Hand-over after the visit, press-line arm

The customer supplies builders of stamping lines. They need a four-axis stamping robot arm that stands on the floor between presses, lifts a blank out of one die and lays it in the next. People do this by hand today. Each line builder fits the arm into his own line and hangs his own suction gripper on it. They expect to take 300 arms a year.

What it must do:
- Carry 6 kg, gripper included, at 1200 mm from the waist's axis, with the tool flange 500 to 700 mm above the floor.
- Move 15 parts a minute with a half-turn between presses. The blank stays flat and arrives square to the die.
- Repeat within ±0.3 mm.
- Turn at least 140° to each side.
- Hold its pose when the power fails.

What it must fit:
- Four M16 floor anchors on a 270 mm square, already in their lines.
- Their grippers: a 20 mm centring bore, four M6 on a 50 mm circle and a 6 mm dowel on the same circle.
- A 600 mm gap between press frames, through which the body is brought in.
- A workshop hoist good for 160 kg.
- Single-phase 220 V, 3.5 kW at most, and 6 bar air. The gripper needs vacuum at the wrist. The control cabinet stands apart and plugs in.

It works indoors in oil mist and press vibration, inside a fence with a door switch.

Works cost should stay near €6,000 without the cabinet. We are a plate-work and machining shop. There is no foundry, the tooling money covers one small tool, and two fitters build each arm.

---

**What 6 kg at 1200 mm asks**

I allow 4 kg for the wrist, 5.5 kg for the forearm and 10 kg for the upper arm, all estimates. The arms are 500 and 580 mm between pivots. The flange's axis lies 100 mm beyond the wrist pivot, and the shoulder stands 80 mm ahead of the waist and 527 mm up.

- Shoulder, arm 75° forward: 15.5 kg × 9.81 × 0.483 m = 73 N m, plus 24 for the arm itself. With the links that is about 100 N m.
- Elbow, forearm level: 10 kg × 9.81 × 0.58 m = 57 N m, plus 13 for the forearm, so 70 N m.
- Waist: the stretched arm has roughly 22 kg m². At 167 N m a half-turn takes 2√(3.14 ÷ 7.6) = 1.3 s. Two swings leave 1.4 s of the 4 s cycle for the dips and the vacuum.

**Keeping weight and watts out of the arm**

| Choice | Taken | Rival | Why the rival loses |
|---|---|---|---|
| Elbow drive | On the turret, through crank and drive link | At the elbow | 8.4 kg of motor and reducer add 40 N m to the shoulder's 100 |
| Level flange | Parallelogram links | A motor on the wrist pivot | 400 W more takes the motors to 3.8 kW, past the supply |
| Arm bodies | Plates screwed to webs | Castings | Patterns are beyond the tooling money |
| Arm bodies | Plates screwed to webs | Closed tube | Crank and forearm must swing between the plates, which a tube would block |

So there are three parallelograms. Crank and forearm tail are both 140 mm long. A lug on the turret, a levelling link and a bell crank at the elbow carry the turret's attitude up. A rod carries it on to the wrist.

**One drive, used three times**

| Axis | Needs at rest | Reducer, rated / peak | Top speed |
|---|---|---|---|
| Waist, 81:1 | acceleration only | 167 / 412 N m | 433°/s |
| Shoulder, 121:1 | about 100 N m | 167 / 412 N m | 290°/s |
| Elbow, 121:1 | about 70 N m | 167 / 412 N m | 290°/s |
| Flange, 80:1 | acceleration only | 34 / 74 N m | 439°/s |

The first three share one size of cycloidal reducer, one 1 kW servo and one adapter, which keeps purchasing and spares cheap. The motor gives 3.18 × 121 = 385 N m, so the reducer sets the limit. The flange has a 400 W servo and a strain-wave unit. It must turn back as fast as the waist turns, to keep the blank square, and 439°/s does that.

Top speed means 290 × 121 ÷ 6 = 5850 rpm from motors that run to 6000. It is for the drawn-in arm only.

**A shoulder built from two halves**

Each cheek carries a reducer with its motor in line behind it. The near output turns the near arm plate. The far one turns a hub and the crank, which lies between the plates. The far arm plate rides on that hub in a 100 mm bearing whose outer ring can slide, so only the near plate locates the arm sideways. Over both motors this is 2 × (70 + 20 + 59 + 122) = 542 mm.

**Plates that fold past each other**

The upper arm has 15 mm plates 68 mm apart. The forearm has 8 mm plates and is 64 mm wide in all, so it folds between them with 2 mm each side and the screw heads in its plates flush. The beam is cranked upward to clear the front web at a 25° fold.

The elbow runs on preloaded taper rollers and the wrist pivot on preloaded angular-contact bearings, for repeatability. With the elbow opened 75° past square, the drive link's lever shrinks to 140 × cos 75° = 36 mm. At peak torque it carries 412 ÷ 0.036 = 11.4 kN. It therefore gets roller bearings rated at 14.6 kN at rest; the levelling link manages with ball bearings rated at 4.75 kN, as wrist and gripper load it at rest with at most 10 kg × 9.81 × 0.1 m ÷ 0.047 m = 0.2 kN.

**What each family is made of**

| Pieces | Material | Process and what it asks |
|---|---|---|
| Pedestal, turret plate, box, brackets | S235 | Laser, then weld, bend or mill; the reducer's seat is cut after welding |
| Cheeks, arm and forearm plates | 6061-T6 | Laser blanks, milled; flat shapes |
| Webs, links, bell crank, upright | 6061-T6 | Laser blanks, milled; paired bores in one set-up where the shape allows |
| Wrist body | 6061-T6 | Milled from block |
| Hubs and caps | 6061-T6 | Turned |
| Adapters, support hub, crank | C45 | Turned; the crank laser-cut and bored |
| Shafts and pins | 42CrMo4 | Turned and ground |
| Output hub, tail bushes | 7075-T6 | Turned |
| Valve cover | ABS | Moulded: the one small tool |

Reducers, motors, bearings, seals, connectors, ejector, vacuum switch and lamp are bought.

**Where it stops**

Urethane meets metal 1 to 3° beyond the software limits of waist, shoulder, elbow and forearm tilt. The waist's stop is two M16 screw heads at 92 mm radius, in the 15 mm gap under the turret. At peak torque they see 412 ÷ 0.092 = 4.5 kN.

**Leads through a moving linkage**

Nine lines leave the box behind the pedestal in one conduit, with a loop on the floor for the waist. The cabinet plugs into two connectors on the box's lid, and the fence's door switch belongs in its stop circuit. Four of the nine lines go to the shoulder motors. The flange motor's two leads, a signal lead and the air hose run up the front web, round the elbow and along the forearm's deck, held in lined clamps. An earth wire steps from link to link as far as the forearm. The ejector sits on the forearm, so the vacuum hose is short.

**Assembly and service**

1. Weld the pedestal, face its foot, and cut the reducer's seat with the pedestal standing on that face.
2. Set it on an open trestle. The waist drive's screws and the cheeks' screws go in from below, through the foot's opening.
3. Build both shoulder halves on the bench, close them and lower them on.
4. Hang the drive link, then the forearm, levelling link, wrist, rod and bell crank.
5. Level the flange with the rod's differential sleeves. Fit the box and harness, and master each axis with a 7 mm pin.

The box lid draws back with its leads connected, so that the encoder cell can be changed. With one holder that would have to be done with the drives powered, to keep the turn counts, and would bring fingers close to the motors' 220 V. So the battery board has two holders, each with its own fuse, resistor and diodes, which keep the fresh cell from charging the spent one. The new one goes in before the old one comes out, with the supply locked off and the drives discharged. The second holder sits on a tongue of 100 by 15 mm between the lid's posts, below the looped leads.

**Against the brief**

| Target | Verdict |
|---|---|
| 6 kg | Met: about 100 and 70 N m at rest, against 167 rated |
| 1200 mm, flange 500 to 700 mm up | Met: 1243 mm at most; 1200 mm holds from about 370 to 785 mm up |
| 15 parts a minute | To be tested |
| Blank flat and square | Square: met by a flange range of ±300°, of which the waist's swing needs 160°. Flat: the linkage keeps it level by its geometry; tilt from play and sag under 6 kg is to be measured |
| ±0.3 mm | To be tested |
| 140° each side | Met: 160° |
| Hold without power | Missed at the flange, which has no brake, though no weight turns its vertical axis. Before release its servo must be changed for one with a brake, and the forearm's fold limited, as the longer motor would strike the beam; the added weight has to be checked, and two more wires must reach the cabinet through the signal connector, since the power connector is full. Met elsewhere: shoulder and elbow brakes hold about 380 N m each, and the waist has a brake too |
| Anchors, gripper pattern | Met, but the centring bore is free only for a spigot up to 3 mm long. The line builders must be asked for the length of theirs; a longer one needs a thicker tool disc |
| 600 mm gap | Met: 542 mm |
| 160 kg | Met: 138 kg |
| 220 V, 3.5 kW | Voltage met; power to be tested: the motors are rated at 3.4 kW together and the 24 V supply is sized for about 70 W, before losses. All at full rating would pass 3.5 kW, so the controller must cap their joint draw |
| Vacuum from 6 bar air | Fitted; holding force to be tested with each gripper |
| Oil mist, vibration | Sealed drives, gaskets and thread-locker; to be tested |
| 300 a year | Tooling fits: one mould; the fitters' hours are to be tested |
| €6,000 | Not costed; the shared drive, flat plates and missing fifth motor serve it. Bought parts and shop hours must be priced before release |

The change due before release isn't in the model yet: it still has the flange servo without a brake, its two extra wires or the limit on the forearm's fold.

Trade-offs I accept, except the first, which stays open:
- The waist's stop can't catch a full-speed swing, so the fence must enclose the whole circle of reach. The line builders have yet to say whether theirs do; if not, the two screw heads must give way to a damped stop sized for that swing.
- The flange comes no nearer than about 366 mm to the waist's axis, and the servo with a brake will push that further out.
- The forearm rises only 20° above level, where the rod's lever has fallen from 94 to 47 mm. Higher dies need a plinth.
- The elbow's two end positions need different shoulder angles.
- The conduit's loop takes floor to about 650 mm behind the axis.

design.py (build123d, millimetres) builds the pieces and their assembly, and ends with product, the parts list, where each made piece names the folder of its shop programs. Its other words: bodies: what moves as one, the first standing still; joins: how the copies of a body hold; joints: a tree, each at 0 in the pose drawn; loops: pins that close a linkage; couples: gears, screws, belts and cables; cables: drawn only; order: each copy with the way it comes from, and how far; show: about six seconds of the product at work; stands: false if it is held, hung or bolted down; mounted: what a wall, door or bench holds; carries: the load of its use; yearly: how many are made in a year; spec: the ratings, loads, sizes and flows of such a product; drives: what moves each axis; tools: tool points with their payload; unit: two parts of one bought reducer or screw; tolerances: datums, sizes and fits that matter, by piece. Part 1 of 4:

FILE: design.py
"""Four-axis stamping robot, 1200 mm reach and 6 kg payload: three parallelograms of plate links on a welded pedestal.

The control cabinet stands on its own and is left out; the cables end at the connectors of the junction box.
Each link is drawn in a frame of its own: u to the rear, v up, w to the near side.
"""

from math import acos, atan2, copysign, cos, degrees, hypot, radians, sin

from build123d import *


# ---------------------------------------------------------------- linkage
SHOULDER = (-80, 527)
UPPER_ARM = 500
FOREARM = 580
CRANK = 140
LUG = (98, 98)  # levelling pin from the shoulder, and from the elbow
ROD_ARM = (-122, 94)  # rod pin from the wrist pivot, and from the elbow
J4_OFFSET = 100
LEAN = 1.3  # the upper arm stands forward of upright
RISE = 2.3  # the forearm stands above level
J1_RANGE, J2_RANGE, J3_RANGE, J4_RANGE = (-160, 160), (-25, 75), (-65, 75), (-300, 300)
OVERRUN = 3  # from a software limit of J2 to its stop
FOREARM_DOWN = 101  # below level, where the crank's heel meets its stop
ZERO_PIN, ZERO_R, J2_ZERO_HOLE, J3_ZERO_HOLE, J2_ZERO = 7, 100, 62, 45, -20  # mastering: the pin, its holes in the far cheek, and J2 when it enters
J1_ZERO_AT, J4_ZERO_AT = (80, 40), (55, 135)  # the waist's hole, and the wrist's by radius and angle
J1_RATIO, SHOULDER_RATIO, J4_RATIO = 81, 121, 80

# ---------------------------------------------------------------- threads and fits
PITCH = {3: 0.5, 4: 0.7, 5: 0.8, 6: 1, 8: 1.25, 10: 1.5, 16: 2}
CORE = {3: 2.5, 4: 3.3, 5: 4.2, 6: 5, 8: 6.8, 10: 8.5, 16: 14}
CLEAR = {3: 3.4, 4: 4.5, 5: 5.5, 6: 6.6, 8: 9, 10: 11}
COUNTERBORE = {3: 6.5, 4: 8, 5: 10, 6: 11, 8: 15, 10: 18}
CAP_HEAD = {3: 5.5, 4: 7, 5: 8.5, 6: 10, 8: 13, 10: 16, 16: 24}
HEX_KEY = {3: 2.5, 4: 3, 5: 4, 6: 5, 8: 6, 10: 8, 16: 14}
BUTTON_HEAD = {3: (5.7, 1.65, 2), 4: (7.6, 2.2, 2.5), 5: (9.5, 2.75, 3), 6: (10.5, 3.3, 4), 8: (14, 4.4, 5)}
SINK = 2.24  # head of an ISO 10642 screw, in diameters
LEAD_IN = 0.5
PLAY = 0.04  # comes off a spigot that slides into its seat
SLEEVE_GRIP = 0.5  # comes off the bore of a urethane sleeve
SPOT_FACE = 1  # cut from rolled plate where a reducer's flange bears
RELIEF = {5: 2.5, 6: 4.5}  # drilled off a thread's mouth under a thin piece, so that the screw stretches over more than its diameter
DOWEL_FLOAT = 2  # of two dowels one enters a hole, and the other a slot that points at it and is so much longer than wide
EDGE_R = 3  # on the ends of the webs, where the harness bends round them

# ---------------------------------------------------------------- bought units
RV_FLANGE, RV_FLANGE_T, RV_SPIGOT, RV_OUTPUT, RV_NOSE, RV_CENTRE = 145, 20, 124, 105, 24, 32  # cycloidal reducer, size 20E
RV_BOLTS, RV_OUTPUT_BOLTS = (16, 133), (6, 70)  # count and circle
GEAR_HUB, GEAR_TIP, GEAR_FLOOR, GEAR_END = 32, 27, 44, 74  # input gear, from the reducer's flange
SERVO, SERVO_PILOT, SERVO_BOLTS, SERVO_SHAFT, SERVO_FLANGE_T = 80, 70, (4, 90, 45), (19, 35), 8
SERVO_STATOR, SERVO_BRAKE, SERVO_LENGTH = 62, 102, 122
SMALL_SERVO, SMALL_PILOT, SMALL_BOLTS, SMALL_SHAFT, SMALL_FLANGE_T = 60, 50, (4, 70, 45), (14, 30), 7
SMALL_STATOR, SMALL_LENGTH = 62, 84
WAVE_FLANGE, WAVE_FLANGE_T, WAVE_PILOT, WAVE_PILOT_H, WAVE_OUTPUT, WAVE_NOSE, WAVE_CENTRE = 90, 5, 74, 14, 69, 16, 30  # strain-wave unit, size 20
WAVE_BOLTS, WAVE_OUTPUT_BOLTS = (12, 82, 15), (8, 58, 22.5)
SUPPORT_BEARING, ELBOW_BEARING, BELL_BEARING = (100, 125, 13), (25, 47, 15), (25, 47, 12)  # bore, outside, width
WRIST_BEARING, LINK_BEARING, SHAFT_SEAL = (20, 42, 12), (17, 40, 12), (GEAR_HUB, 47, 7)
ELBOW_CUP, CAGE_ROOM = 11.5, 3  # ISO 355 size 32005: the cup's width, and the room that the cage needs behind it
ELBOW_BORE, WRIST_BORE = ELBOW_BEARING[1] - 0.04, WRIST_BEARING[1] - 0.03  # P7 seats in aluminium
BUMPER, BUMPER_H, BUMPER_FLOOR = 25, 12, 3.5
PAD, PAD_T, BUFFER, BUFFER_H = 14, 5, 20, 20  # urethane: a square pad, and a round buffer with an M6 stud
PLUG_SEAL, GEAR_SEAL, OUTPUT_WASHER = (8.2, 14, 1), (5.2, 9, 1), (10.5, 20, 2)  # DIN 7603 and ISO 7089: bore, outside, height
GENERATOR_SPACER = (5.3, 10, 3)  # lengthens the grip of the wave generator's screw
OUTPUT_O_RING, O_RING_DEPTH = (40, 2), 1.5
CONDUIT, FITTING_THREAD, FITTING_BORE, FITTING_L, FITTING_STUB = 39, 40, 32, 45, 14
PLUG_TONGUE, PLUG_BODY, PLUG_H, PLUG_NOSE = (10, 12, 5), (20, 17, 3), 14, 22
SERVO_SOCKETS, SMALL_SOCKETS = [(0, 84), (-18, 111)], [(12, 50), (-14, 74)]  # power and encoder: across and along the motor
SERVO_KEY, SMALL_KEY = (6, 22, 3.5), (5, 14, 3)  # ISO 773: width, length, depth in the shaft

# ---------------------------------------------------------------- pedestal
FOOT_X, FOOT_W, FOOT_T, FOOT_CORNER = (-130, 200), 320, 15, 10
ANCHOR_X, ANCHOR_Y, ANCHOR_SLOT = (-100, 170), 135, 18
FOOT_OPENING = (186, 144)  # lets a straight driver reach the waist's and the cheeks' screws
PEDESTAL_H, PEDESTAL_W, PEDESTAL_FRONT, WALL_T = 357, 200, -122, 25
TOP_X, TOP_W, TOP_T, TOP_CORNER = (-126, 170), 204, 15, 10
WALL_H = PEDESTAL_H - TOP_T - FOOT_T
WAIST_X, WAIST_R, HORN_R, HORN_H = -4, 99, 37, 29  # rear edge of a side wall
WINDOW_AT, WINDOW_SIZE = (-49, 297), (64, 35)
WELD_BEVEL = 7  # on the side walls' upper edges, which have no room for a fillet weld
J1_FLANGE_Z = PEDESTAL_H - TOP_T + SPOT_FACE
ACCESS_HOLE = 16  # for the cheek screws
J1_STOP_R, J1_STOP, J1_STOP_SINK, J1_SLEEVE = 92, 16, 3, (34, 12)  # two screw heads, each keyed into its plate; the fixed one wears a urethane sleeve

# ---------------------------------------------------------------- junction box
BOX_X, BOX_W, BOX_H, BOX_D, BOX_T, BOX_R, BOX_GAP = 104, 146, 228, 80, 4, 4, 0.5
LID_T, LID_POST, GASKET_W, GASKET_T = 4, 80, 8, 6  # the posts stop the lid with the gasket squeezed by a third
LID_Z = BOX_T + LID_POST + LID_T  # outer face
BOX_SCREWS = [(x, z) for x in (-50, 50) for z in (28, 58)]
LID_SCREWS = [(x, y) for x in (-58, 58) for y in (-99, 99)]
GLAND_THREAD, GLAND_FLATS, GLAND_L, GLAND_STUB, GLAND_SPREAD, GLAND_ROOM = 20, 30, 20, 12, 4, 0.5  # split glands
BOX_EARTHS, TOOTHED_WASHER = [(-55, -30), (-41, -30)], (4.3, 8, 0.5)
CONNECTORS_AT, CONNECTOR_CUT, CONNECTOR_HOLES = [(-36, 46), (36, 46)], (35, 60), (32, 83)  # Han 10B
OUTLET_AT, AIR_AT, AIR_THREAD = (0, -50), (-48, -12), 14
BOARD_T, BOARD_HOLE, STANDOFF_H, HOLDER_X = 1.6, 3.2, 12, 6
BATTERY_TONGUE, HOLDER_Y = (100, 15), (0, -19)  # the tongue passes between the lid's posts and carries the second cell's holder
BATTERY_BOARD, BATTERY_BOARD_AT, BATTERY_HOLES = (120, 30), (0, -76), [(x, y) for x in (-55, 55) for y in (-10, 10)]

# ---------------------------------------------------------------- turret
TURRET_Z, TURRET_L, TURRET_W, TURRET_T = 372, 232, 146, 22
OUTPUT_RECESS, BOLT_SINK, PLUG_SINK, GREASE_WAY = 2, 10.5, 6, 10
WAIST_RING_T = TURRET_Z + OUTPUT_RECESS - J1_FLANGE_Z - RV_NOSE
HARNESS_W, TURRET_CLAMP_X, TURRET_EARTH_X = 12, -24, (16, -42)  # the harness keeps to the near side of the crank
CHEEK_T, CHEEK_GAP, CHEEK_R, CHEEK_HEEL, CHEEK_SLOPE, CHEEK_FILLET = 20, 102, 79, (24, 29), 35, 30
CHEEK_FOOT = TURRET_Z + TURRET_T - SHOULDER[1]
CHEEK_SCREW_X, CHEEK_DOWEL_X, CHEEK_DOWEL = (-85, -58, 58, 85), (-30, 30), (8, 24)
FOOT_DOWEL_DEPTH = CHEEK_DOWEL[1] / 2 + 2
SPACER_T, SPACER_H, SPACER_SCREW_H, SPACER_BOLT_Y, BRACKET_SCREW_Y = 22, 30, (8, 22), 23, 9
SPACER_X = (TURRET_L - SPACER_T) / 2
J2_STOP_ANGLE, J2_STOP_HOLES = -31, [(95, 0), (113, 11)]  # the stop's screws, along and across a radius of the shoulder
J2_STOP_NOSE, J2_STOP_W, J2_STOP_T, J2_STOP_EYE, J2_STOP_R = 70, 18, 15, 8, 79  # its dowel and its pads' middles are on J2_STOP_R
POST_AT, POST_D, POST_H = (49, 23), 20, 40  # its bumper meets the crank with the forearm 23 degrees above level
HEEL_STOP_TOP, HEEL_STOP_BACK, HEEL_STOP_U = -53, [(32, CHEEK_FOOT + 24), (0, -55)], (-2, 22)  # the outline and screws of the heel's stop
ADAPTER_FLANGE_T, ADAPTER_HUB, ADAPTER_L, GREASE_R, GREASE_ANGLE = 14, 120, 59, 48, 270
ADAPTER_SEAT_H, ADAPTER_ROOM, ADAPTER_ROOM_H, SEAL_Z = 7, 112, 24, 27  # the teeth of the reducer's spur gears sweep 110 at most
BRACKET_W, BRACKET_T, BRACKET_R, BRACKET_FOOT, BRACKET_SHELF, BRACKET_BACK, BRACKET_TOP = 60, 4, 4, 398, 465, 181, 532
FITTING_Z, GUSSET, GUSSET_NIP = 502, 27, 4
TIE_W, TIE_T, SERVO_TIES, SERVO_LEAD = 3.6, 1, (20, 50), (24, 44)  # the ties' places along a shoulder motor, and the power lead's place under them

# ---------------------------------------------------------------- upper arm
ARM_T, ARM_GAP, ARM_FRONT, ARM_REAR, ARM_KNEE, ARM_HEAD_R, ARM_FILLET = 15, 68, -83, 28, 398, 43, 15
WEB_T, WEB_PITCH, WEB_SCREWS, WEB_END, WEB_WINDOW, WEB_WINDOW_R = 10, 80, 5, 21, (42, 40), 6
WEB_ROWS = [(-61, 60), (2, 90)]  # first screw of the front and of the rear web
WEB_CLAMPS, WEB_EARTHS = (1, 3), [(0, HARNESS_W), (4 * WEB_PITCH, 0)]  # the screws beside which a cable clamp sits; the earth lugs
REAR_WEB_END, BUFFER_AT = 10, (39, -21)  # the rear web ends under the forearm's tail; its buffer meets the crank at J3 = -68
ELBOW_STOP_D, ELBOW_SLEEVE = 16, (28, 66)  # the bar between the last rear screws; its sleeve meets the forearm's notch at J3 = 77
WEB_DOWEL, WEB_DOWEL_IN = (5, 16), 12  # two in each edge, so far from the end screws
ARM_DOWEL_DEPTH = WEB_DOWEL[1] / 2 + 1  # in the arm plates: a slot for a web's lower dowel, and a hole for the one near the elbow
STOP_NOTCH_R, STOP_NOTCH_CORNER = 68, 4.5
BEARING_LIP, CUP_LIP, SUPPORT_LIP = 2, 5, 119

# ---------------------------------------------------------------- crank and links
CRANK_T, CRANK_HUB_R, CRANK_EDGE, CRANK_FILLET = 20, 48, 14, 8
HEEL_TIP, HEEL_LAND = (-17, -64), (-26, -60)  # the crank's heel, as it stands against its stop
HUB_COLLAR, HUB_COLLAR_D, HUB_SPIGOT_H = 2, 106, 3
LINK_T, LINK_GAP, EYE_R, EYE_HOLE, LUG_R, LINK_FILLET = 16, 3, 28, 34, 26, 10
DRIVE_ENDS, DRIVE_MIDDLE, DRIVE_STEPS, DRIVE_TAPER = (-10, 34), (-19, 21), (84, 106, 312, 334), 30
LEVEL_FRONT, LEVEL_REAR = [(10, 125), (10, 385)], [(51, 125), (51, 345)]  # the front edge clears the bell crank's hub until J2 = -32
LINK_CAP_T, LINK_CAP_SCREWS = 5, (4, 48)
PIN_FLANGE, PIN_RECESS, PIN_GAP, PIN_SHOULDER, PIN_SCREWS, PIN_VENT = 42, 4, 0.5, 24, (4, 30), 8
PIN_FLANGE_T = PIN_RECESS + LINK_GAP - PIN_GAP  # the flange runs close to the link, as a gap seal
PIN_SEAT = PIN_RECESS + LINK_GAP + (LINK_T - LINK_BEARING[2]) / 2
PIN_SINK, BELL_PIN_SINK = 6, 5  # for the heads of a pin's screws, in the 20 mm plates and in the bell crank
END_WASHER = (6.4, 20, 1.5)
TAIL_SCREWS, TAIL_HOLE, TAIL_SINK, TAIL_HEAD, BUSH_T = (6, 42, 90), 21, 5, 20, 10

# ---------------------------------------------------------------- forearm: s runs along the beam from the wrist pivot, h across it
FORE_T, FORE_GAP, BEAM_R, BEAM_SLOPE, CROWN_R, TAIL_R, TAIL_SLOPE = 8, 48, 32, 9.8, 240, 28, 30.5
FORE_BOSS_R, THROAT_S, THROAT_SLOPE, THROAT_R, NOTCH_U, NOTCH_R = 44, 449, 26.5, 40, 85, 10
BEAM_WEB, BEAM_WEB_H, BEAM_FIRST, BEAM_PITCH, BEAM_SCREWS = (62, 550), 12, 78, 76, 7
DECK = BEAM_WEB_H + WEB_T / 2
DECK_WINDOWS, DECK_WINDOW = (178, 410), (34, 24)
FORE_SPACERS, FORE_SPACER_D = [(113, -22), (345, -22), (490, -45)], 16
ELBOW_HUB, ELBOW_SPIGOT, ELBOW_HUB_SCREWS, NOSE_HUB, NOSE_SPIGOT, NOSE_HUB_SCREWS = 58, 32, (4, 48, 45), 54, 28, (4, 44, 45)
ELBOW_CAP, ELBOW_CAP_H, ELBOW_BOSS, ELBOW_BOSS_H, ELBOW_CAP_SCREWS, ELBOW_CAP_ROOM = 80, 23, 58, 4, (6, 66), 44
ELBOW_LIP, ELBOW_COLLAR, ELBOW_RING, ELBOW_RING_T = 42, 32, 30, 7
WRIST_LIP, WRIST_RING, WRIST_RING_T, RING_STEP, SEAL_GAP = 37, 27, 4.5, 0.5, 0.3
WRIST_NECK, WRIST_RING_FLANGE = 25, 1  # a wrist ring's flange lies between its bearing and the floor of the ear
WRIST_FLOOR_BORE = WRIST_NECK + 2 * SEAL_GAP
ELBOW_HOLLOW, WRIST_HOLLOW = (14, 150), (10, 95)  # the drilled cores of the shafts: diameter and depth
SOCKET_DEPTH, SOCKET_PLAY = 10, 0.1  # the hexagon in the mouth of each core
ELBOW_HEAD, WRIST_HEAD, ELBOW_THREAD, WRIST_THREAD = 6, 4, (10, 1.5), (7, 1)  # heights; length and pitch
BELL_T, BELL_PILOT, BELL_HUB_R, BELL_FILLET, BELL_GAP = 15, 56, 42, 25, 0.5
BELL_ROOT_R, BELL_NECK_R, BELL_EYE_R = 28, 12, 22  # the arm that carries the rod
FORE_W = FORE_GAP / 2 + FORE_T
TAIL_SEAT = FORE_W - TAIL_SINK
LEVEL_W = CHEEK_GAP / 2 + CHEEK_T + LINK_GAP + LINK_T / 2  # middle of the levelling link, on the far side
BELL_W = LEVEL_W + LINK_T / 2 + LINK_GAP  # inner face of the bell crank
ELBOW_SEAT, WRIST_SEAT = FORE_W + ELBOW_RING_T, FORE_W + WRIST_RING_T  # inner faces of the bearings
BELL_SEAT = ELBOW_SEAT + ELBOW_BEARING[2] + ELBOW_RING_T
BELL_END = BELL_W + BELL_T + BEARING_LIP
BELL_SLEEVE = BELL_END - BELL_SEAT - 2 * BELL_BEARING[2]
COVER_W, COVER_WALL, COVER_CORNER, DRAFT = 47.6, 2.5, 3.5, 1
COVER_SCREWS, COVER_TONGUE, TONGUE_T, COVER_NOTCH = (135, 349), 14, 3.5, (13.8, 15)
LIMITER, LIMITER_FLANGE, LIMITER_FLANGE_T = 6, 9, 1  # a brass sleeve in each tongue takes the screw's force
COVER_LINE = [(150, DECK), (150, 75), (159, 82), (202, 82), (216, 68), (319, 68), (342, 56), (342, DECK)]
SWITCH_H, SWITCH_CUT, EJECTOR_S, EJECTOR_SCREWS = 52, 27, (196, 262), (204, 254)
AIR_PORT, VACUUM_PORT, SENSE_PORT = (EJECTOR_S[1] - 4, 15, 5.5), (EJECTOR_S[0], 15, 5.5), (EJECTOR_S[0], 15, 18.5)
TOOL_BOARD, TOOL_BOARD_S, TOOL_HOLES = (62, 30), 299, [(-27, 0), (11, 0)]
BOARD_PLUGS = {"harness": (28, 6.5), "lamp": (28, -8), "valve": (-17, 10), "switch": (-16, -8), "battery": (40, 0)}
BEAM_CLAMPS, DECK_EARTH, LANES, LANE_SHIFT = (88, 440), 543, (-17.5, -11, 11, 17.5), 1.5  # the lanes part a little round the lamp's bracket
CLAMP_BASE = 2.5  # holds the leads clear of the plate under them, and of the edges of its holes
LANE_H = CLAMP_BASE + 3.25
CLAMP_L, CLAMP_W, CLAMP_H, CLAMP_WINDOW, CLAMP_PITCH, LINER_T = 12, 46, 11, (17, 8.5), 25, 3  # leads of 6 and 6.5 sink 0.5 and 1 into the liner
LAMP_S, LAMP_H, LAMP_D, LAMP_BODY, LAMP_DOME, LAMP_THREAD, LAMP_STEM = 564, 70, 50, 25, 18, 22, 17
STAND_T, STAND_R, STAND_S, STAND_TOE, STAND_TIP, STAND_W, STAND_LEG, STAND_NECK, STAND_SCREWS = 4, 4, 537, 496, 587, 34, 16, 34, (502, 514)
STAND_CORNER = 8

# ---------------------------------------------------------------- wrist and rod
BODY_U, BODY_V, BODY_W, EAR_GAP, BOSS_W, BODY_FILLET = (-149, -50), (-30, 8), 92, 68, 106, 6
WRIST_CAP_T, WRIST_CAP_SCREWS, WRIST_CAP_ROOM, WRIST_CAP_JACK = 5, (3, 54, 45), 35, -15
UPRIGHT_T, UPRIGHT_R, UPRIGHT_CORNER, UPRIGHT_DOWEL = 10, 27, 8, (5, 16)
UPRIGHT_SCREWS, UPRIGHT_DOWELS = [(u, v) for u in (-140, -60) for v in (-20, -2)], [(-120, -6), (-80, -6)]
ROD_D, ROD_THREAD_L, ROD_BALL_W, ROD_END_L = 10, 32, 14, 48
SLEEVE_D, SLEEVE_FROM, SLEEVE_TO, SLEEVE_THREAD_L, ROD_GRIP = 14, 32, 108, 24, 20
ROD_PITCH, SLEEVE_FLATS = 1, (12, 12)  # the rod's fine thread; the flats' width across and length
ROD_PIN_FLANGE, ROD_PIN_FLANGE_T, ROD_PIN_PILOT, ROD_PIN_NECK, ROD_PIN_SCREWS = 40, 6, 12, 15, (6, 30, 90)
ROD_W = (BODY_W / 2 + UPRIGHT_T + BELL_W) / 2
ROD_PIN_SEAT = BELL_W - ROD_W - ROD_BALL_W / 2
ROD_L = FOREARM - 2 * (SLEEVE_TO - ROD_GRIP)
OUT_FLANGE_T, OUT_BOSS, OUT_BOSS_H, OUT_PILOT_H = 9, 42, 6, 3
DISC, DISC_T, DISC_CENTRE, DISC_SCREWS, DISC_SLOTS, DISC_SLOT_W, DISC_TURN = 160, 6, 20, (6, 34), (44, 72), ZERO_PIN, 15
INLINE, INLINE_AT, TIE_V, LEAD_TIE_V = (13, 15), (-136.5, 52, 22), 70, 32
TIED_LEADS = [(-120.5, 33.25), (-114, 33)]  # u and w of the power and of the encoder lead, under the lower tie
UNION_D, UNION_L, UNION_AT, UNION_LUG, UNION_LUG_T = 11, 34, (-108, 16), 10, 6  # where the vacuum hose ends
TOOL_SCREWS, TOOL_DOWEL, TOOL_DOWEL_ANGLE = (4, 50, 45), 6, 90  # four M6 and one H7 dowel hole on a 50 circle
FLANGE_DROP = -BODY_V[0] + WAVE_NOSE + OUT_FLANGE_T + OUT_BOSS_H + DISC_T

BASE = (Align.CENTER, Align.CENTER, Align.MIN)
TOP = (Align.CENTER, Align.CENTER, Align.MAX)


# ================================================================ geometry helpers
def polar(radius, angle, centre=(0, 0)):
    return centre[0] + radius * cos(radians(angle)), centre[1] + radius * sin(radians(angle))


def ring(count, circle, first=0, centre=(0, 0)):
    """The places of a bolt circle."""
    return [polar(circle / 2, first + 360 * k / count, centre) for k in range(count)]


def tangent(point, centre, radius, hand):
    """Where a line from point touches a circle; hand 1 is counter-clockwise of the point, seen from the centre."""
    du, dv = point[0] - centre[0], point[1] - centre[1]
    return polar(radius, degrees(atan2(dv, du) + hand * acos(radius / hypot(du, dv))), centre)


def belt(centre, radius, other, other_radius):
    """The four points at which two lines touch two circles, counter-clockwise."""
    du, dv = other[0] - centre[0], other[1] - centre[1]
    along, wrap = degrees(atan2(dv, du)), degrees(acos((radius - other_radius) / hypot(du, dv)))
    return [polar(radius, along - wrap, centre), polar(other_radius, along - wrap, other), polar(other_radius, along + wrap, other), polar(radius, along + wrap, centre)]


def crossing(point, angle, other, other_angle):
    """Where two lines meet, each through a point at an angle."""
    run = ((other[0] - point[0]) * sin(radians(other_angle)) - (other[1] - point[1]) * cos(radians(other_angle))) / sin(radians(other_angle - angle))
    return polar(run, angle, point)


def beam(s, h):
    """A place on the forearm's beam, in the forearm's frame."""
    return polar(h, BEAM_SLOPE + 90, polar(s, BEAM_SLOPE, (-FOREARM, 0)))


def corner(sketch, *points):
    """The vertices of a sketch that lie nearest to some points."""
    return [sketch.vertices().sort_by_distance((*point, 0))[0] for point in points]


def on(points, z=0, up=1):
    """Places on a face at height z that looks up (1) or down (-1)."""
    return Locations(*[Location((*point, z), (0 if up > 0 else 180, 0, 0)) for point in points])


def facing(normal, points):
    """Places on a face that looks along normal."""
    return Locations(*[Plane(point, z_dir=normal).location for point in points])


def section(*points):
    """Half the section of a round piece, from (diameter, z) or (diameter, z, chamfer)."""
    with BuildSketch(Plane.XZ) as half:
        Polygon(*[(point[0] / 2, point[1]) for point in points], align=None)
        for point in points:
            if len(point) == 3:
                chamfer(corner(half, (point[0] / 2, point[1])), point[2])
    return half.sketch


def strip(points, thickness, radius, plane=Plane.XY):
    """The section of bent sheet along its middle line."""
    with BuildSketch(plane) as bent:
        with BuildLine():
            FilletPolyline(*points, radius=radius + thickness / 2)
            offset(amount=thickness / 2, side=Side.BOTH)
        make_face()
        for end, before in ((points[0], points[1]), (points[-1], points[-2])):
            with Locations(Location(end, degrees(atan2(end[1] - before[1], end[0] - before[0])))):
                Rectangle(thickness, thickness + 0.2, align=(Align.MIN, Align.CENTER), mode=Mode.SUBTRACT)
    return bent.sketch


# ================================================================ hole features, cut at the current places
def drilled(diameter, depth):
    Cylinder(diameter / 2, depth, align=TOP, mode=Mode.SUBTRACT)


def seat(diameter, depth):
    """A bored or reamed hole with its lead-in."""
    drilled(diameter, depth)
    Cone(diameter / 2 - LEAD_IN, diameter / 2 + LEAD_IN, 2 * LEAD_IN, align=TOP, mode=Mode.SUBTRACT)


def dowelled(diameter, depth):
    """A blind reamed hole, drilled a little deeper."""
    seat(diameter, depth)
    drilled(diameter - 0.2, depth + 1)


def tapped(size, depth, through=0):
    """A thread whose core is drilled three pitches deeper, or through."""
    drilled(size, depth)
    drilled(CORE[size], through or depth + 3 * PITCH[size])


def relieved(size, depth):
    """A thread that begins below the face."""
    tapped(size, depth)
    drilled(CLEAR[size], RELIEF[size])


def slotted(width, depth, rotation=90):
    """The slot for a second dowel, H7 across, with its lead-in."""
    with BuildPart() as room:
        with BuildSketch() as mouth:
            SlotCenterToCenter(DOWEL_FLOAT, width + 2 * LEAD_IN, rotation)
        extrude(mouth.sketch, -LEAD_IN, taper=45)
        with BuildSketch() as slot:
            SlotCenterToCenter(DOWEL_FLOAT, width, rotation)
        extrude(slot.sketch, -depth)
    add(room.part, mode=Mode.SUBTRACT)


def counterbored(size, sink, through):
    drilled(CLEAR[size], through)
    drilled(COUNTERBORE[size], sink)


def countersunk(size, through):
    drilled(CLEAR[size], through)
    Cone(size / 2, SINK * size / 2, (SINK - 1) * size / 2, align=TOP, mode=Mode.SUBTRACT)


# ================================================================ pedestal
BOX_FEET = [(BOX_X + depth, y) for y, depth in BOX_SCREWS]


def make_foot_plate():
    with BuildPart() as foot:
        with BuildSketch() as outline:
            with Locations((FOOT_X[0], 0)):
                Rectangle(FOOT_X[1] - FOOT_X[0], FOOT_W, align=(Align.MIN, Align.CENTER))
            chamfer(outline.vertices(), FOOT_CORNER)
            with Locations(*[(x, hand * FOOT_W / 2) for x in ANCHOR_X for hand in (-1, 1)]):
                SlotCenterToCenter(FOOT_W - 2 * ANCHOR_Y, ANCHOR_SLOT, rotation=90, mode=Mode.SUBTRACT)
            RectangleRounded(*FOOT_OPENING, FOOT_CORNER, mode=Mode.SUBTRACT)
        extrude(amount=FOOT_T)
        with on(BOX_FEET, 0, -1):
            countersunk(6, FOOT_T)
    return foot.part


def make_front_wall():
    with BuildPart() as wall:
        with BuildSketch():
            Rectangle(PEDESTAL_W, WALL_H)
        extrude(amount=WALL_T)
    return wall.part


def make_side_wall():
    front, top, horn = PEDESTAL_FRONT + WALL_T, WALL_H / 2, WAIST_X + WAIST_R
    tip = horn + (HORN_R**2 - (HORN_R - HORN_H) ** 2) ** 0.5
    with BuildPart() as wall:
        with BuildSketch():
            with BuildLine():
                Polyline((front, 0), (front, top), (tip, top))
                RadiusArc((tip, top), (horn, top - HORN_H), HORN_R)
                RadiusArc((horn, top - HORN_H), (WAIST_X, top - HORN_H - WAIST_R), -WAIST_R)
                Line((WAIST_X, top - HORN_H - WAIST_R), (WAIST_X, 0))
                mirror(about=Plane.XZ)
            make_face()
            with Locations((WINDOW_AT[0], WINDOW_AT[1] - FOOT_T - top)):
                SlotOverall(*WINDOW_SIZE, mode=Mode.SUBTRACT)
        extrude(amount=WALL_T)
        with BuildSketch(Plane.YZ):
            with Locations((top, 0), (top, WALL_T)):
                RegularPolygon(WELD_BEVEL, 4)
        extrude(amount=PEDESTAL_W, both=True, mode=Mode.SUBTRACT)
    return wall.part


CHEEK_SCREWS = [(x, hand * (CHEEK_GAP + CHEEK_T) / 2) for hand in (-1, 1) for x in CHEEK_SCREW_X]
CHEEK_DOWELS = [(x, hand * (CHEEK_GAP + CHEEK_T) / 2) for hand in (-1, 1) for x in CHEEK_DOWEL_X]
SPACER_BOLTS = [(x, y) for x in (-SPACER_X, SPACER_X) for y in (-SPACER_BOLT_Y, SPACER_BOLT_Y)]
J1_STOP_SEAT = CAP_HEAD[J1_STOP] + 0.2


def make_top_plate():
    with BuildPart() as plate:
        with BuildSketch() as outline:
            with Locations((TOP_X[0], 0)):
                Rectangle(TOP_X[1] - TOP_X[0], TOP_W, align=(Align.MIN, Align.CENTER))
            chamfer(outline.vertices().group_by(Axis.X)[0], TOP_CORNER / 2)
        extrude(amount=TOP_T)
        with on([(0, 0)], 0, -1):  # the face for the reducer's flange
            drilled(RV_FLANGE + 1, SPOT_FACE)
        with on([(0, 0)], SPOT_FACE, -1):
            seat(RV_SPIGOT, TOP_T)
        with on(ring(*RV_BOLTS), TOP_T):
            drilled(6, TOP_T)
        with on(CHEEK_SCREWS, TOP_T):
            drilled(ACCESS_HOLE, TOP_T)
        with on([(J1_STOP_R, 0)], TOP_T):
            drilled(J1_STOP_SEAT, J1_STOP_SINK)
            drilled(J1_STOP, TOP_T)
        with on([J1_ZERO_AT], TOP_T):
            seat(ZERO_PIN, TOP_T)
    return plate.part


SERVO_Z = RV_FLANGE_T + ADAPTER_L  # a servo's face, from the reducer's flange
GLANDS_AT = [  # facing the J1 motor's plugs; the encoder's stands aside, to leave room for the nuts
    (aside - across, J1_FLANGE_Z - SERVO_Z - along - aside - FOOT_T - BOX_H / 2) for (across, along), aside in zip(SERVO_SOCKETS, (0, GLAND_SPREAD))]


def gland_holes():
    """Round for a gland's thread, with four corners let out so that a motor plug passes; the gland's flange covers them."""
    with BuildSketch() as holes:
        with Locations(*GLANDS_AT):
            Circle((GLAND_THREAD + GLAND_ROOM) / 2)
            RectangleRounded(PLUG_BODY[0] + 2 * GLAND_ROOM, PLUG_BODY[1] + 2 * GLAND_ROOM, PLUG_BODY[2] + GLAND_ROOM)
    return holes.sketch


def make_junction_box():
    """A tray of four flanges, whose rim presses into the lid's gasket."""
    bend, middle = BOX_R + BOX_T, BOX_T / 2
    with BuildPart() as box:  # the narrow gaps and the reliefs of its corners are filled with sealant
        for width, length, plane, leg in ((BOX_W, BOX_H, Plane.XZ, BOX_H), (BOX_H, BOX_W, Plane.YZ, BOX_W - 2 * (BOX_T + BOX_GAP))):
            half = width / 2 - middle
            extrude(strip([(-half, BOX_D), (-half, middle), (half, middle), (half, BOX_D)], BOX_T, BOX_R, plane), length / 2 - bend, both=True)
            with BuildSketch(plane):
                with Locations((-half, bend + BOX_T), (half, bend + BOX_T)):
                    Rectangle(BOX_T, BOX_D - bend - BOX_T, align=(Align.CENTER, Align.MIN))
            extrude(amount=leg / 2, both=True)
        with facing((0, -1, 0), [(x, -BOX_H / 2, z) for x, z in BOX_SCREWS]):
            drilled(6, BOX_T)
        extrude(gland_holes(), BOX_T, mode=Mode.SUBTRACT)
        for diameter, places in ((6, LID_SCREWS), (4, BOX_EARTHS), (3, BATTERY_POSTS)):
            with on(places, BOX_T):
                drilled(diameter, BOX_T)
    return box.part


BATTERY_POSTS = [(BATTERY_BOARD_AT[0] + x, BATTERY_BOARD_AT[1] + y) for x, y in BATTERY_HOLES]
CONNECTOR_SCREWS = [(x + i * CONNECTOR_HOLES[0] / 2, y + j * CONNECTOR_HOLES[1] / 2) for x, y in CONNECTORS_AT for i in (-1, 1) for j in (-1, 1)]


def lid_outline():
    with BuildSketch() as outline:
        Rectangle(BOX_W, BOX_H)
        with Locations(*CONNECTORS_AT):
            RectangleRounded(*CONNECTOR_CUT, 1, mode=Mode.SUBTRACT)
        for diameter, places in ((FITTING_THREAD + 0.5, [OUTLET_AT]), (AIR_THREAD + 0.5, [AIR_AT]), (CLEAR[6], LID_SCREWS)):
            with Locations(*places):
                Circle(diameter / 2, mode=Mode.SUBTRACT)
    return outline.sketch


def make_box_lid():
    with BuildPart() as lid:
        extrude(lid_outline(), LID_T)
        with on(CONNECTOR_SCREWS, LID_T):
            drilled(4, LID_T)
    return lid.part


def bare_board(size, holes):
    with BuildPart() as board:
        with BuildSketch():
            Rectangle(*size)
            with Locations(*holes):
                Circle(BOARD_HOLE / 2, mode=Mode.SUBTRACT)
        extrude(amount=BOARD_T)
    return board.part


def make_battery_board():
    """With the fixing holes of two Keystone 2460 holders for an AA cell, so that a new cell goes in before the old one comes out."""
    with BuildPart() as board:
        add(bare_board(BATTERY_BOARD, BATTERY_HOLES))
        with Locations((0, -BATTERY_BOARD[1] / 2)):
            Box(*BATTERY_TONGUE, BOARD_T, align=(Align.CENTER, Align.MAX, Align.MIN))
        with on([(HOLDER_X - x, middle + y) for middle in HOLDER_Y for x, y in ((2.75, -6), (49.25, 6))], BOARD_T):
            drilled(2.6, BOARD_T)
    return board.part


def make_tool_board():
    return bare_board(TOOL_BOARD, TOOL_HOLES)


# ================================================================ turret
def make_motor_adapter():
    """Joins a servo to a cycloidal reducer, and closes the grease room with a lip seal."""
    seal, seal_top = SHAFT_SEAL[1], SEAL_Z + SHAFT_SEAL[2] + 1
    with BuildPart() as adapter:
        revolve(section(
            (RV_SPIGOT, 0, 1), (RV_FLANGE, 0, LEAD_IN), (RV_FLANGE, ADAPTER_FLANGE_T, LEAD_IN), (ADAPTER_HUB, ADAPTER_FLANGE_T), (ADAPTER_HUB, ADAPTER_L, 1),
            (SERVO_PILOT, ADAPTER_L, LEAD_IN), (SERVO_PILOT, ADAPTER_L - 4), (seal + 5, ADAPTER_L - 4), (seal + 5, seal_top + 1), (seal, seal_top + 1, 1), (seal, SEAL_Z),
            (GEAR_HUB + 6, SEAL_Z), (GEAR_HUB + 6, ADAPTER_ROOM_H), (ADAPTER_ROOM, ADAPTER_ROOM_H), (ADAPTER_ROOM, ADAPTER_SEAT_H), (RV_SPIGOT, ADAPTER_SEAT_H)), Axis.Z)
        with on(ring(*RV_BOLTS), ADAPTER_FLANGE_T):
            drilled(CLEAR[6], ADAPTER_FLANGE_T)
        with on(ring(*SERVO_BOLTS), ADAPTER_L):
            tapped(6, 14)
        with on([polar(GREASE_R, GREASE_ANGLE)], ADAPTER_L):  # grease inlet; the outlet is beyond the reducer, in the middle of what it drives
            tapped(8, 11, ADAPTER_L - ADAPTER_ROOM_H)
    return adapter.part


def make_waist_ring():
    """Between the J1 output (z = 0) and the turret plate. The grease rises through it, inside an O-ring."""
    spigot, outside, recess, floor = RV_CENTRE - PLAY, RV_OUTPUT - PLAY, OUTPUT_O_RING[0] + 2 * OUTPUT_O_RING[1], WAIST_RING_T - O_RING_DEPTH
    with BuildPart() as spacer:
        revolve(section(
            (GREASE_WAY, -HUB_SPIGOT_H), (spigot, -HUB_SPIGOT_H, LEAD_IN), (spigot, 0), (outside, 0, LEAD_IN), (outside, WAIST_RING_T, LEAD_IN),
            (recess, WAIST_RING_T), (recess, floor), (GREASE_WAY, floor)), Axis.Z)
        with on(ring(*RV_OUTPUT_BOLTS), WAIST_RING_T):
            drilled(CLEAR[10], WAIST_RING_T)
    return spacer.part


CHEEK_W = CHEEK_GAP / 2 + CHEEK_T
OUTPUT_W = CHEEK_W - SPOT_FACE - RV_NOSE
CRANK_W = OUTPUT_W - SUPPORT_BEARING[2] - HUB_COLLAR
HEEL_STOP_SCREWS = [(SHOULDER[0] + u, CRANK_W - CRANK_T / 2) for u in HEEL_STOP_U]
TURRET_CLAMP, TURRET_EARTHS = (TURRET_CLAMP_X, -HARNESS_W), [(x, -HARNESS_W) for x in TURRET_EARTH_X]


def make_turret_plate():
    with BuildPart() as plate:
        with BuildSketch():
            Rectangle(TURRET_L, TURRET_W)
        extrude(amount=TURRET_T)
        with on([(0, 0)], 0, -1):
            seat(RV_OUTPUT, OUTPUT_RECESS)
        with on(ring(*RV_OUTPUT_BOLTS), TURRET_T):
            counterbored(10, BOLT_SINK, TURRET_T)
        with on(CHEEK_SCREWS + HEEL_STOP_SCREWS, 0, -1):
            counterbored(8, 9, TURRET_T)
        with on(CHEEK_DOWELS, TURRET_T):
            dowelled(CHEEK_DOWEL[0], CHEEK_DOWEL[1] / 2)
        with on([*SPACER_BOLTS, POST_AT, (0, 0)], TURRET_T):
            drilled(8, TURRET_T)
        with on([(0, 0)], TURRET_T):  # the grease outlet's plug lies below the harness
            drilled(COUNTERBORE[8], PLUG_SINK)
        with on([(-J1_STOP_R, 0)], 0, -1):
            drilled(J1_STOP_SEAT, J1_STOP_SINK)
            drilled(J1_STOP, TURRET_T)
        with on([TURRET_CLAMP, *TURRET_EARTHS], TURRET_T):
            tapped(4, 12)
        with on([J1_ZERO_AT], TURRET_T):
            seat(ZERO_PIN, TURRET_T)
    return plate.part


SPACER_SCREWS = [(x - SHOULDER[0], CHEEK_FOOT + h) for x in (-SPACER_X, SPACER_X) for h in SPACER_SCREW_H]
J2_STOP_DOWEL = polar(J2_STOP_R, J2_STOP_ANGLE)
J2_STOP_SCREWS = [polar(across, J2_STOP_ANGLE + 90, polar(along, J2_STOP_ANGLE)) for along, across in J2_STOP_HOLES]
FOOT_THREADS, FOOT_DOWELS = ([(x - SHOULDER[0], CHEEK_FOOT, CHEEK_T / 2) for x in row] for row in (CHEEK_SCREW_X, CHEEK_DOWEL_X))


def cheek_outline(lug):
    front, rear = -TURRET_L / 2 - SHOULDER[0], TURRET_L / 2 - SHOULDER[0]
    toe, heel = (front, CHEEK_FOOT + CHEEK_HEEL[0]), (rear, CHEEK_FOOT + CHEEK_HEEL[1])
    with BuildSketch() as outline:
        Circle(CHEEK_R)
        Polygon(tangent(toe, (0, 0), CHEEK_R, -1), toe, (front, CHEEK_FOOT), (rear, CHEEK_FOOT), heel, crossing(heel, -CHEEK_SLOPE, (0, 0), 90), align=None)
        if lug:
            Polygon(*belt((0, 0), CHEEK_R, LUG, LUG_R), align=None)
            with Locations(LUG):
                Circle(LUG_R)
        fillet(corner(outline, polar(CHEEK_R, -16)), CHEEK_FILLET)
        fillet(corner(outline, toe), LINK_FILLET)
    return outline.sketch


def cheek_holes():
    with on([(0, 0)], CHEEK_T):
        drilled(RV_FLANGE + 1, SPOT_FACE)
    with on([(0, 0)], CHEEK_T - SPOT_FACE):
        seat(RV_SPIGOT, CHEEK_T)
    with on(ring(*RV_BOLTS), CHEEK_T):
        tapped(6, 19, CHEEK_T)
    with on(SPACER_SCREWS + J2_STOP_SCREWS, CHEEK_T):
        counterbored(6, 6.5, CHEEK_T)
    with on([J2_STOP_DOWEL], 0, -1):
        dowelled(CHEEK_DOWEL[0], CHEEK_DOWEL[1] / 2)
    with facing((0, -1, 0), FOOT_THREADS):
        tapped(8, 20)
    with facing((0, -1, 0), FOOT_DOWELS[:1]):
        dowelled(CHEEK_DOWEL[0], FOOT_DOWEL_DEPTH)
    with facing((0, -1, 0), FOOT_DOWELS[1:]):
        slotted(CHEEK_DOWEL[0], FOOT_DOWEL_DEPTH)


def pin_seat(centre, thickness, sink):
    """Recess and push-out hole for a link pin that stands on the top face; its screws come from behind."""
    with on([centre], thickness):
        seat(PIN_FLANGE, PIN_RECESS)
        drilled(PIN_VENT, thickness)
    with on(ring(*PIN_SCREWS, centre=centre), 0, -1):
        counterbored(5, sink, thickness)


def make_near_cheek():
    with BuildPart() as cheek:
        extrude(cheek_outline(lug=False), CHEEK_T)
        cheek_holes()
    return cheek.part


def make_far_cheek():
    """Carries the fixed lug of the lower levelling loop."""
    with BuildPart() as cheek:
        extrude(cheek_outline(lug=True), CHEEK_T)
        cheek_holes()
        pin_seat(LUG, CHEEK_T, PIN_SINK)
        with on([polar(ZERO_R, J2_ZERO_HOLE), polar(ZERO_R, J3_ZERO_HOLE)], CHEEK_T):
            seat(ZERO_PIN, CHEEK_T)
        mirror(about=Plane.XY, mode=Mode.REPLACE)
    return cheek.part


def make_shoulder_stop():
    """Its nose, with a pad on each flank, stands in the notch of an arm plate; the dowel takes the blow. x runs out from the shoulder."""
    root, tail = J2_STOP_HOLES
    with BuildPart() as stop:
        with BuildSketch():
            with Locations((J2_STOP_NOSE, 0)):
                Rectangle(root[0] - J2_STOP_NOSE, J2_STOP_W, align=(Align.MIN, Align.CENTER))
            Polygon(*belt(root, J2_STOP_W / 2, tail, J2_STOP_EYE), align=None)
            for centre, radius in ((root, J2_STOP_W / 2), (tail, J2_STOP_EYE)):
                with Locations(centre):
                    Circle(radius)
        extrude(amount=J2_STOP_T)
        with on(J2_STOP_HOLES, J2_STOP_T):
            drilled(6, J2_STOP_T)
        with on([(J2_STOP_R, 0)], J2_STOP_T):
            seat(CHEEK_DOWEL[0], J2_STOP_T)
    return stop.part


HEEL_STOP_FACE = HEEL_TIP[0] + PAD_T


def make_heel_stop():
    """Stands under the crank's hub, clear of the support hub's collar, with a pad on its front. Drawn about the shoulder."""
    with BuildPart() as stop:
        with BuildSketch():
            Polygon((HEEL_STOP_FACE, CHEEK_FOOT), (HEEL_STOP_BACK[0][0], CHEEK_FOOT), *HEEL_STOP_BACK, (HEEL_STOP_FACE, HEEL_STOP_TOP), align=None)
        extrude(amount=CRANK_T)
        with facing((0, -1, 0), [(u, CHEEK_FOOT, CRANK_T / 2) for u in HEEL_STOP_U]):
            tapped(8, 20)
    return stop.part


def make_cheek_spacer():
    with BuildPart() as spacer:
        Box(SPACER_T, CHEEK_GAP, SPACER_H, align=BASE)
        with on([(0, -SPACER_BOLT_Y), (0, SPACER_BOLT_Y)], SPACER_H):
            counterbored(8, 9, SPACER_H)
        for hand in (-1, 1):
            with facing((0, hand, 0), [(0, hand * CHEEK_GAP / 2, h) for h in SPACER_SCREW_H]):
                tapped(6, 14)
        with facing((1, 0, 0), [(SPACER_T / 2, y, SPACER_H / 2) for y in (-BRACKET_SCREW_Y, BRACKET_SCREW_Y)]):
            tapped(6, 12)
    return spacer.part


def make_stop_post():
    with BuildPart() as post:
        revolve(section((CLEAR[8], 0), (POST_D, 0, LEAD_IN), (POST_D, POST_H, LEAD_IN), (CLEAR[8], POST_H)), Axis.Z)
    return post.part


BRACKET_SCREW_Z = TURRET_Z + TURRET_T + SPACER_H / 2

def make_conduit_bracket():
    """Drawn with the underside of its shelf on z = 0, and the face that bears on the turret on x = 0."""
    half, shelf, back = BRACKET_T / 2, BRACKET_SHELF - BRACKET_T, BRACKET_BACK - TURRET_L / 2
    with BuildPart() as bracket:
        line = [(half, BRACKET_FOOT - shelf), (half, half), (back - half, half), (back - half, BRACKET_TOP - shelf)]
        extrude(strip(line, BRACKET_T, BRACKET_R, Plane.XZ), BRACKET_W / 2, both=True)
        with facing((1, 0, 0), [(back, 0, FITTING_Z - shelf)]):
            drilled(FITTING_THREAD + 0.5, BRACKET_T)
        with facing((1, 0, 0), [(BRACKET_T, y, BRACKET_SCREW_Z - shelf) for y in (-BRACKET_SCREW_Y, BRACKET_SCREW_Y)]):
            drilled(CLEAR[6], BRACKET_T)
    return bracket.part


def make_gusset():
    with BuildPart() as gusset:
        with BuildSketch():
            Polygon((GUSSET_NIP, 0), (GUSSET, 0), (GUSSET, 2), (2, GUSSET), (0, GUSSET), (0, GUSSET_NIP), align=None)
        extrude(amount=BRACKET_T)
    return gusset.part


# ================================================================ upper arm
ARM_SCREWS = [(u, v + k * WEB_PITCH) for u, v in WEB_ROWS for k in range(WEB_SCREWS)]
WEB_THREADS = [[k * WEB_PITCH for k in range(count)] for count in (WEB_SCREWS, WEB_SCREWS - 1)]  # along the front and the rear web
WEB_DOWELS = [[row[0] + WEB_DOWEL_IN, row[-1] - WEB_DOWEL_IN] for row in WEB_THREADS]
ARM_SLOTS, ARM_DOWELS = ([(u, v + row[k]) for (u, v), row in zip(WEB_ROWS, WEB_DOWELS)] for k in (0, 1))


def stop_notch():
    """What the shoulder's stop sweeps of an arm plate's foot. Its ends lie flat on the pads"""
    first, last = J2_STOP_ANGLE - J2_RANGE[1] - OVERRUN, J2_STOP_ANGLE - J2_RANGE[0] + OVERRUN
    half, far = J2_STOP_W / 2 + PAD_T, 3 * STOP_NOTCH_R
    ends = [polar(half, first - 90), polar(half, last + 90)]
    with BuildSketch() as notch:
        Polygon(ends[0], polar(far, first, ends[0]), polar(far, last, ends[1]), ends[1], align=None)
        Circle(STOP_NOTCH_R, mode=Mode.SUBTRACT)
        fillet(corner(notch, *ends), STOP_NOTCH_CORNER)
    return notch.sketch


def arm_outline():
    knee, elbow, foot_r = (ARM_FRONT, ARM_KNEE), (0, UPPER_ARM), -ARM_FRONT
    with BuildSketch() as outline:
        Circle(foot_r)
        Polygon((ARM_FRONT, 0), (ARM_REAR, 0), (ARM_REAR, UPPER_ARM), tangent(knee, elbow, ARM_HEAD_R, -1), knee, align=None)
        with Locations(elbow):
            Circle(ARM_HEAD_R)
        fillet(corner(outline, (ARM_REAR, foot_r), (ARM_REAR, UPPER_ARM - ARM_HEAD_R), knee), ARM_FILLET)
        add(stop_notch(), mode=Mode.SUBTRACT)
    return outline.sketch


def arm_holes():
    with on(ARM_SCREWS, ARM_T):
        counterbored(5, 5.5, ARM_T)
    with on([(0, UPPER_ARM)], ARM_T):
        seat(ELBOW_BORE, ARM_T - CUP_LIP)
        drilled(ELBOW_LIP, ARM_T)
    with on(ARM_DOWELS, 0, -1):
        dowelled(WEB_DOWEL[0], ARM_DOWEL_DEPTH)
    with on(ARM_SLOTS, 0, -1):
        slotted(WEB_DOWEL[0], ARM_DOWEL_DEPTH)


def make_near_arm_plate():
    """Bolted to the J2 output."""
    with BuildPart() as plate:
        extrude(arm_outline(), ARM_T)
        arm_holes()
        with on([(0, 0)], ARM_T):
            seat(RV_OUTPUT, ARM_GAP / 2 + ARM_T - OUTPUT_W)
            drilled(8, ARM_T)  # grease outlet
        with on(ring(*RV_OUTPUT_BOLTS), ARM_T):
            drilled(CLEAR[10], ARM_T)
        with on(ring(*ELBOW_CAP_SCREWS, centre=(0, UPPER_ARM)), ARM_T):
            tapped(4, 13, ARM_T)
    return plate.part


def make_far_arm_plate():
    """Rides on the support hub of the J3 output. The bearing slides in its seat, 1 mm from the lip, so only the near plate locates the arm sideways."""
    with BuildPart() as plate:
        extrude(arm_outline(), ARM_T)
        arm_holes()
        with on([(0, 0)], 0, -1):
            seat(SUPPORT_BEARING[1], ARM_T - BEARING_LIP)
            drilled(SUPPORT_LIP, ARM_T)
        with on([polar(ZERO_R, J2_ZERO_HOLE - J2_ZERO)], ARM_T):
            seat(ZERO_PIN, ARM_T)
        mirror(about=Plane.XY, mode=Mode.REPLACE)
    return plate.part


def web_plate(threads, dowels, end, windows):
    """Drawn with its first screw on x = 0."""
    with BuildPart() as web:
        with BuildSketch():
            with Locations((-WEB_END, 0)):
                Rectangle(WEB_END + threads[-1] + end, ARM_GAP, align=(Align.MIN, Align.CENTER))
            with Locations(*[(x + WEB_PITCH / 2, 0) for x in windows]):
                RectangleRounded(*WEB_WINDOW, WEB_WINDOW_R, mode=Mode.SUBTRACT)
        extrude(amount=WEB_T)
        for hand in (-1, 1):
            with facing((0, hand, 0), [(x, hand * ARM_GAP / 2, WEB_T / 2) for x in threads]):
                tapped(5, 13)
            with facing((0, hand, 0), [(x, hand * ARM_GAP / 2, WEB_T / 2) for x in dowels]):
                dowelled(WEB_DOWEL[0], WEB_DOWEL[1] / 2)
    return web.part


def end_edges(web):
    """The two edges by which the harness leaves the top of a web."""
    across = web.edges().filter_by(Axis.Y).group_by(Axis.Z)[-1].sort_by(Axis.X)
    return [across[0], across[-1]]


WEB_FIXINGS = [(k * WEB_PITCH, 0) for k in WEB_CLAMPS] + WEB_EARTHS


def make_arm_web():
    """The front one, which carries the harness."""
    with BuildPart() as web:
        add(web_plate(WEB_THREADS[0], WEB_DOWELS[0], WEB_END, WEB_THREADS[0][:-1]))
        fillet(end_edges(web), EDGE_R)
        with on(WEB_FIXINGS, WEB_T):
            drilled(4, WEB_T)
    return web.part


def make_rear_web():
    with BuildPart() as web:
        add(web_plate(WEB_THREADS[1], WEB_DOWELS[1], REAR_WEB_END, WEB_THREADS[1][1:-1]))
        with on([BUFFER_AT], WEB_T):
            drilled(6, WEB_T)
    return web.part


def spacer_bar(diameter, length, threaded):
    half = length / 2
    with BuildPart() as spacer:
        revolve(section((0, -half), (diameter, -half, LEAD_IN), (diameter, half, LEAD_IN), (0, half)), Axis.Z)
        for up in (-1, 1):
            with on([(0, 0)], up * half, up):
                threaded(5, 15)
    return spacer.part


def make_elbow_stop():
    return spacer_bar(ELBOW_STOP_D, ARM_GAP, tapped)


# ================================================================ crank and links
def make_support_hub():
    """Between the J3 output (z = 0) and the crank; carries the far arm plate's bearing."""
    journal, width = SUPPORT_BEARING[0], SUPPORT_BEARING[2]
    top, spigot = width + HUB_COLLAR, RV_CENTRE - PLAY
    with BuildPart() as hub:
        revolve(section(
            (0, -HUB_SPIGOT_H), (spigot, -HUB_SPIGOT_H, LEAD_IN), (spigot, 0), (journal, 0, 1), (journal, width), (HUB_COLLAR_D, width),
            (HUB_COLLAR_D, top, LEAD_IN), (spigot, top), (spigot, top + HUB_SPIGOT_H, LEAD_IN), (0, top + HUB_SPIGOT_H)), Axis.Z)
        with on(ring(*RV_OUTPUT_BOLTS), top):
            drilled(CLEAR[10], top)
        with on([(0, 0)], top + HUB_SPIGOT_H):  # grease port
            tapped(8, 12, top + 2 * HUB_SPIGOT_H)
    return hub.part


def make_crank():
    """Its upper edge is cut back to pass the rear web when the elbow folds. The heel stops the forearm on its way down."""
    eye = (CRANK, 0)
    with BuildPart() as crank:
        with BuildSketch() as outline:
            Circle(CRANK_HUB_R)
            Polygon(*belt((0, 0), CRANK_HUB_R, eye, LUG_R)[:2], (CRANK, CRANK_EDGE), (0, CRANK_EDGE), align=None)
            with Locations(eye):
                Circle(LUG_R)
            Polygon((HEEL_TIP[0], 0), tangent(HEEL_LAND, (0, 0), CRANK_HUB_R, -1), HEEL_LAND, HEEL_TIP, rotation=-FOREARM_DOWN, align=None)
            fillet(corner(outline, (CRANK_HUB_R, CRANK_EDGE), (CRANK - LUG_R, CRANK_EDGE)), CRANK_FILLET)
            fillet(corner(outline, polar(CRANK_HUB_R, 250 - FOREARM_DOWN)), CRANK_FILLET / 2)
        extrude(amount=CRANK_T)
        with on([(0, 0)], CRANK_T):
            drilled(RV_CENTRE, CRANK_T)
        with on(ring(*RV_OUTPUT_BOLTS), CRANK_T):
            counterbored(10, BOLT_SINK, CRANK_T)
        with on([(ZERO_R, 0)], 0, -1):
            seat(ZERO_PIN, CRANK_T)
        pin_seat(eye, CRANK_T, PIN_SINK)
    return crank.part


def link_eye(v, up):
    """The bearing seat of a link's end, with the threads for its cap."""
    with on([(0, v)], up * LINK_T / 2, up):
        seat(LINK_BEARING[1], (LINK_T + LINK_BEARING[2]) / 2)
        drilled(EYE_HOLE, LINK_T)
    with on(ring(*LINK_CAP_SCREWS, centre=(0, v)), up * LINK_T / 2, up):
        tapped(3, 9)


def make_drive_link():
    """Its ends are set back to clear the shoulder and elbow hubs. At J3 = 75 it carries 11.4 kN at peak torque, on roller bearings rated 14.6 kN at rest."""
    ends, middle, steps = DRIVE_ENDS, DRIVE_MIDDLE, DRIVE_STEPS
    low, high = (ends[1], DRIVE_TAPER), (ends[1], UPPER_ARM - DRIVE_TAPER)
    rear = [low, (ends[1], steps[0] + 8), (middle[1], steps[1] + 8), (middle[1], steps[2] - 3), (ends[1], steps[3] - 3), high]
    front = [(ends[0], steps[3]), (middle[0], steps[2] + 4), (middle[0], steps[1] - 3), (ends[0], steps[0] - 3)]
    with BuildPart() as link:
        with BuildSketch() as outline:
            Polygon((ends[0], 0), tangent(low, (0, 0), EYE_R, -1), *rear, tangent(high, (0, UPPER_ARM), EYE_R, 1), (ends[0], UPPER_ARM), *front, align=None)
            with Locations((0, 0), (0, UPPER_ARM)):
                Circle(EYE_R)
            fillet(corner(outline, (ends[0], EYE_R), (ends[0], UPPER_ARM - EYE_R), *rear, *front), LINK_FILLET)
        extrude(amount=LINK_T / 2, both=True)
        link_eye(0, 1)
        link_eye(UPPER_ARM, 1)
    return link.part


def make_levelling_link():
    """Bowed to the rear, round the bell crank's hub."""
    low, high, front, rear = (0, 0), (0, UPPER_ARM), LEVEL_FRONT, LEVEL_REAR
    with BuildPart() as link:
        with BuildSketch() as outline:
            Polygon(tangent(front[0], low, EYE_R, 1), tangent(rear[0], low, EYE_R, -1), *rear, tangent(rear[1], high, EYE_R, 1), tangent(front[1], high, EYE_R, -1), *front[::-1], align=None)
            with Locations(low, high):
                Circle(EYE_R)
            fillet(corner(outline, *front, *rear), 3 * LINK_FILLET)
        extrude(amount=LINK_T / 2, both=True)
        link_eye(0, -1)
        link_eye(UPPER_ARM, 1)
    return link.part


PIN_END = PIN_SEAT + LINK_BEARING[2]


def make_link_pin():
    flange, journal, end = PIN_FLANGE - PLAY, LINK_BEARING[0], PIN_END - 0.2
    with BuildPart() as pin:
        revolve(section(
            (6, 0), (flange, 0, LEAD_IN), (flange, PIN_FLANGE_T), (PIN_SHOULDER, PIN_FLANGE_T), (PIN_SHOULDER, PIN_SEAT), (journal, PIN_SEAT), (journal, end, LEAD_IN), (6, end)), Axis.Z)
        with on([(0, 0)], end):
            drilled(CLEAR[6], RELIEF[6])
        with on(ring(*PIN_SCREWS), PIN_FLANGE_T):
            drilled(5, PIN_FLANGE_T)
    return pin.part


def link_cover(inside):
    """A cap whose spigot clamps the outer ring of a link's bearing."""
    spigot, depth = LINK_BEARING[1] - PLAY, (LINK_T - LINK_BEARING[2]) / 2
    with BuildPart() as cap:
        revolve(section((EYE_HOLE, -depth), (spigot, -depth, LEAD_IN), (spigot, 0), (2 * EYE_R, 0), (2 * EYE_R, LINK_CAP_T, 0.3), *inside), Axis.Z)
        with on(ring(*LINK_CAP_SCREWS), LINK_CAP_T):
            countersunk(3, LINK_CAP_T)
    return cap.part


def make_link_cap():
    return link_cover([(0, LINK_CAP_T), (0, LINK_CAP_T - 1.8), (EYE_HOLE, LINK_CAP_T - 1.8)])
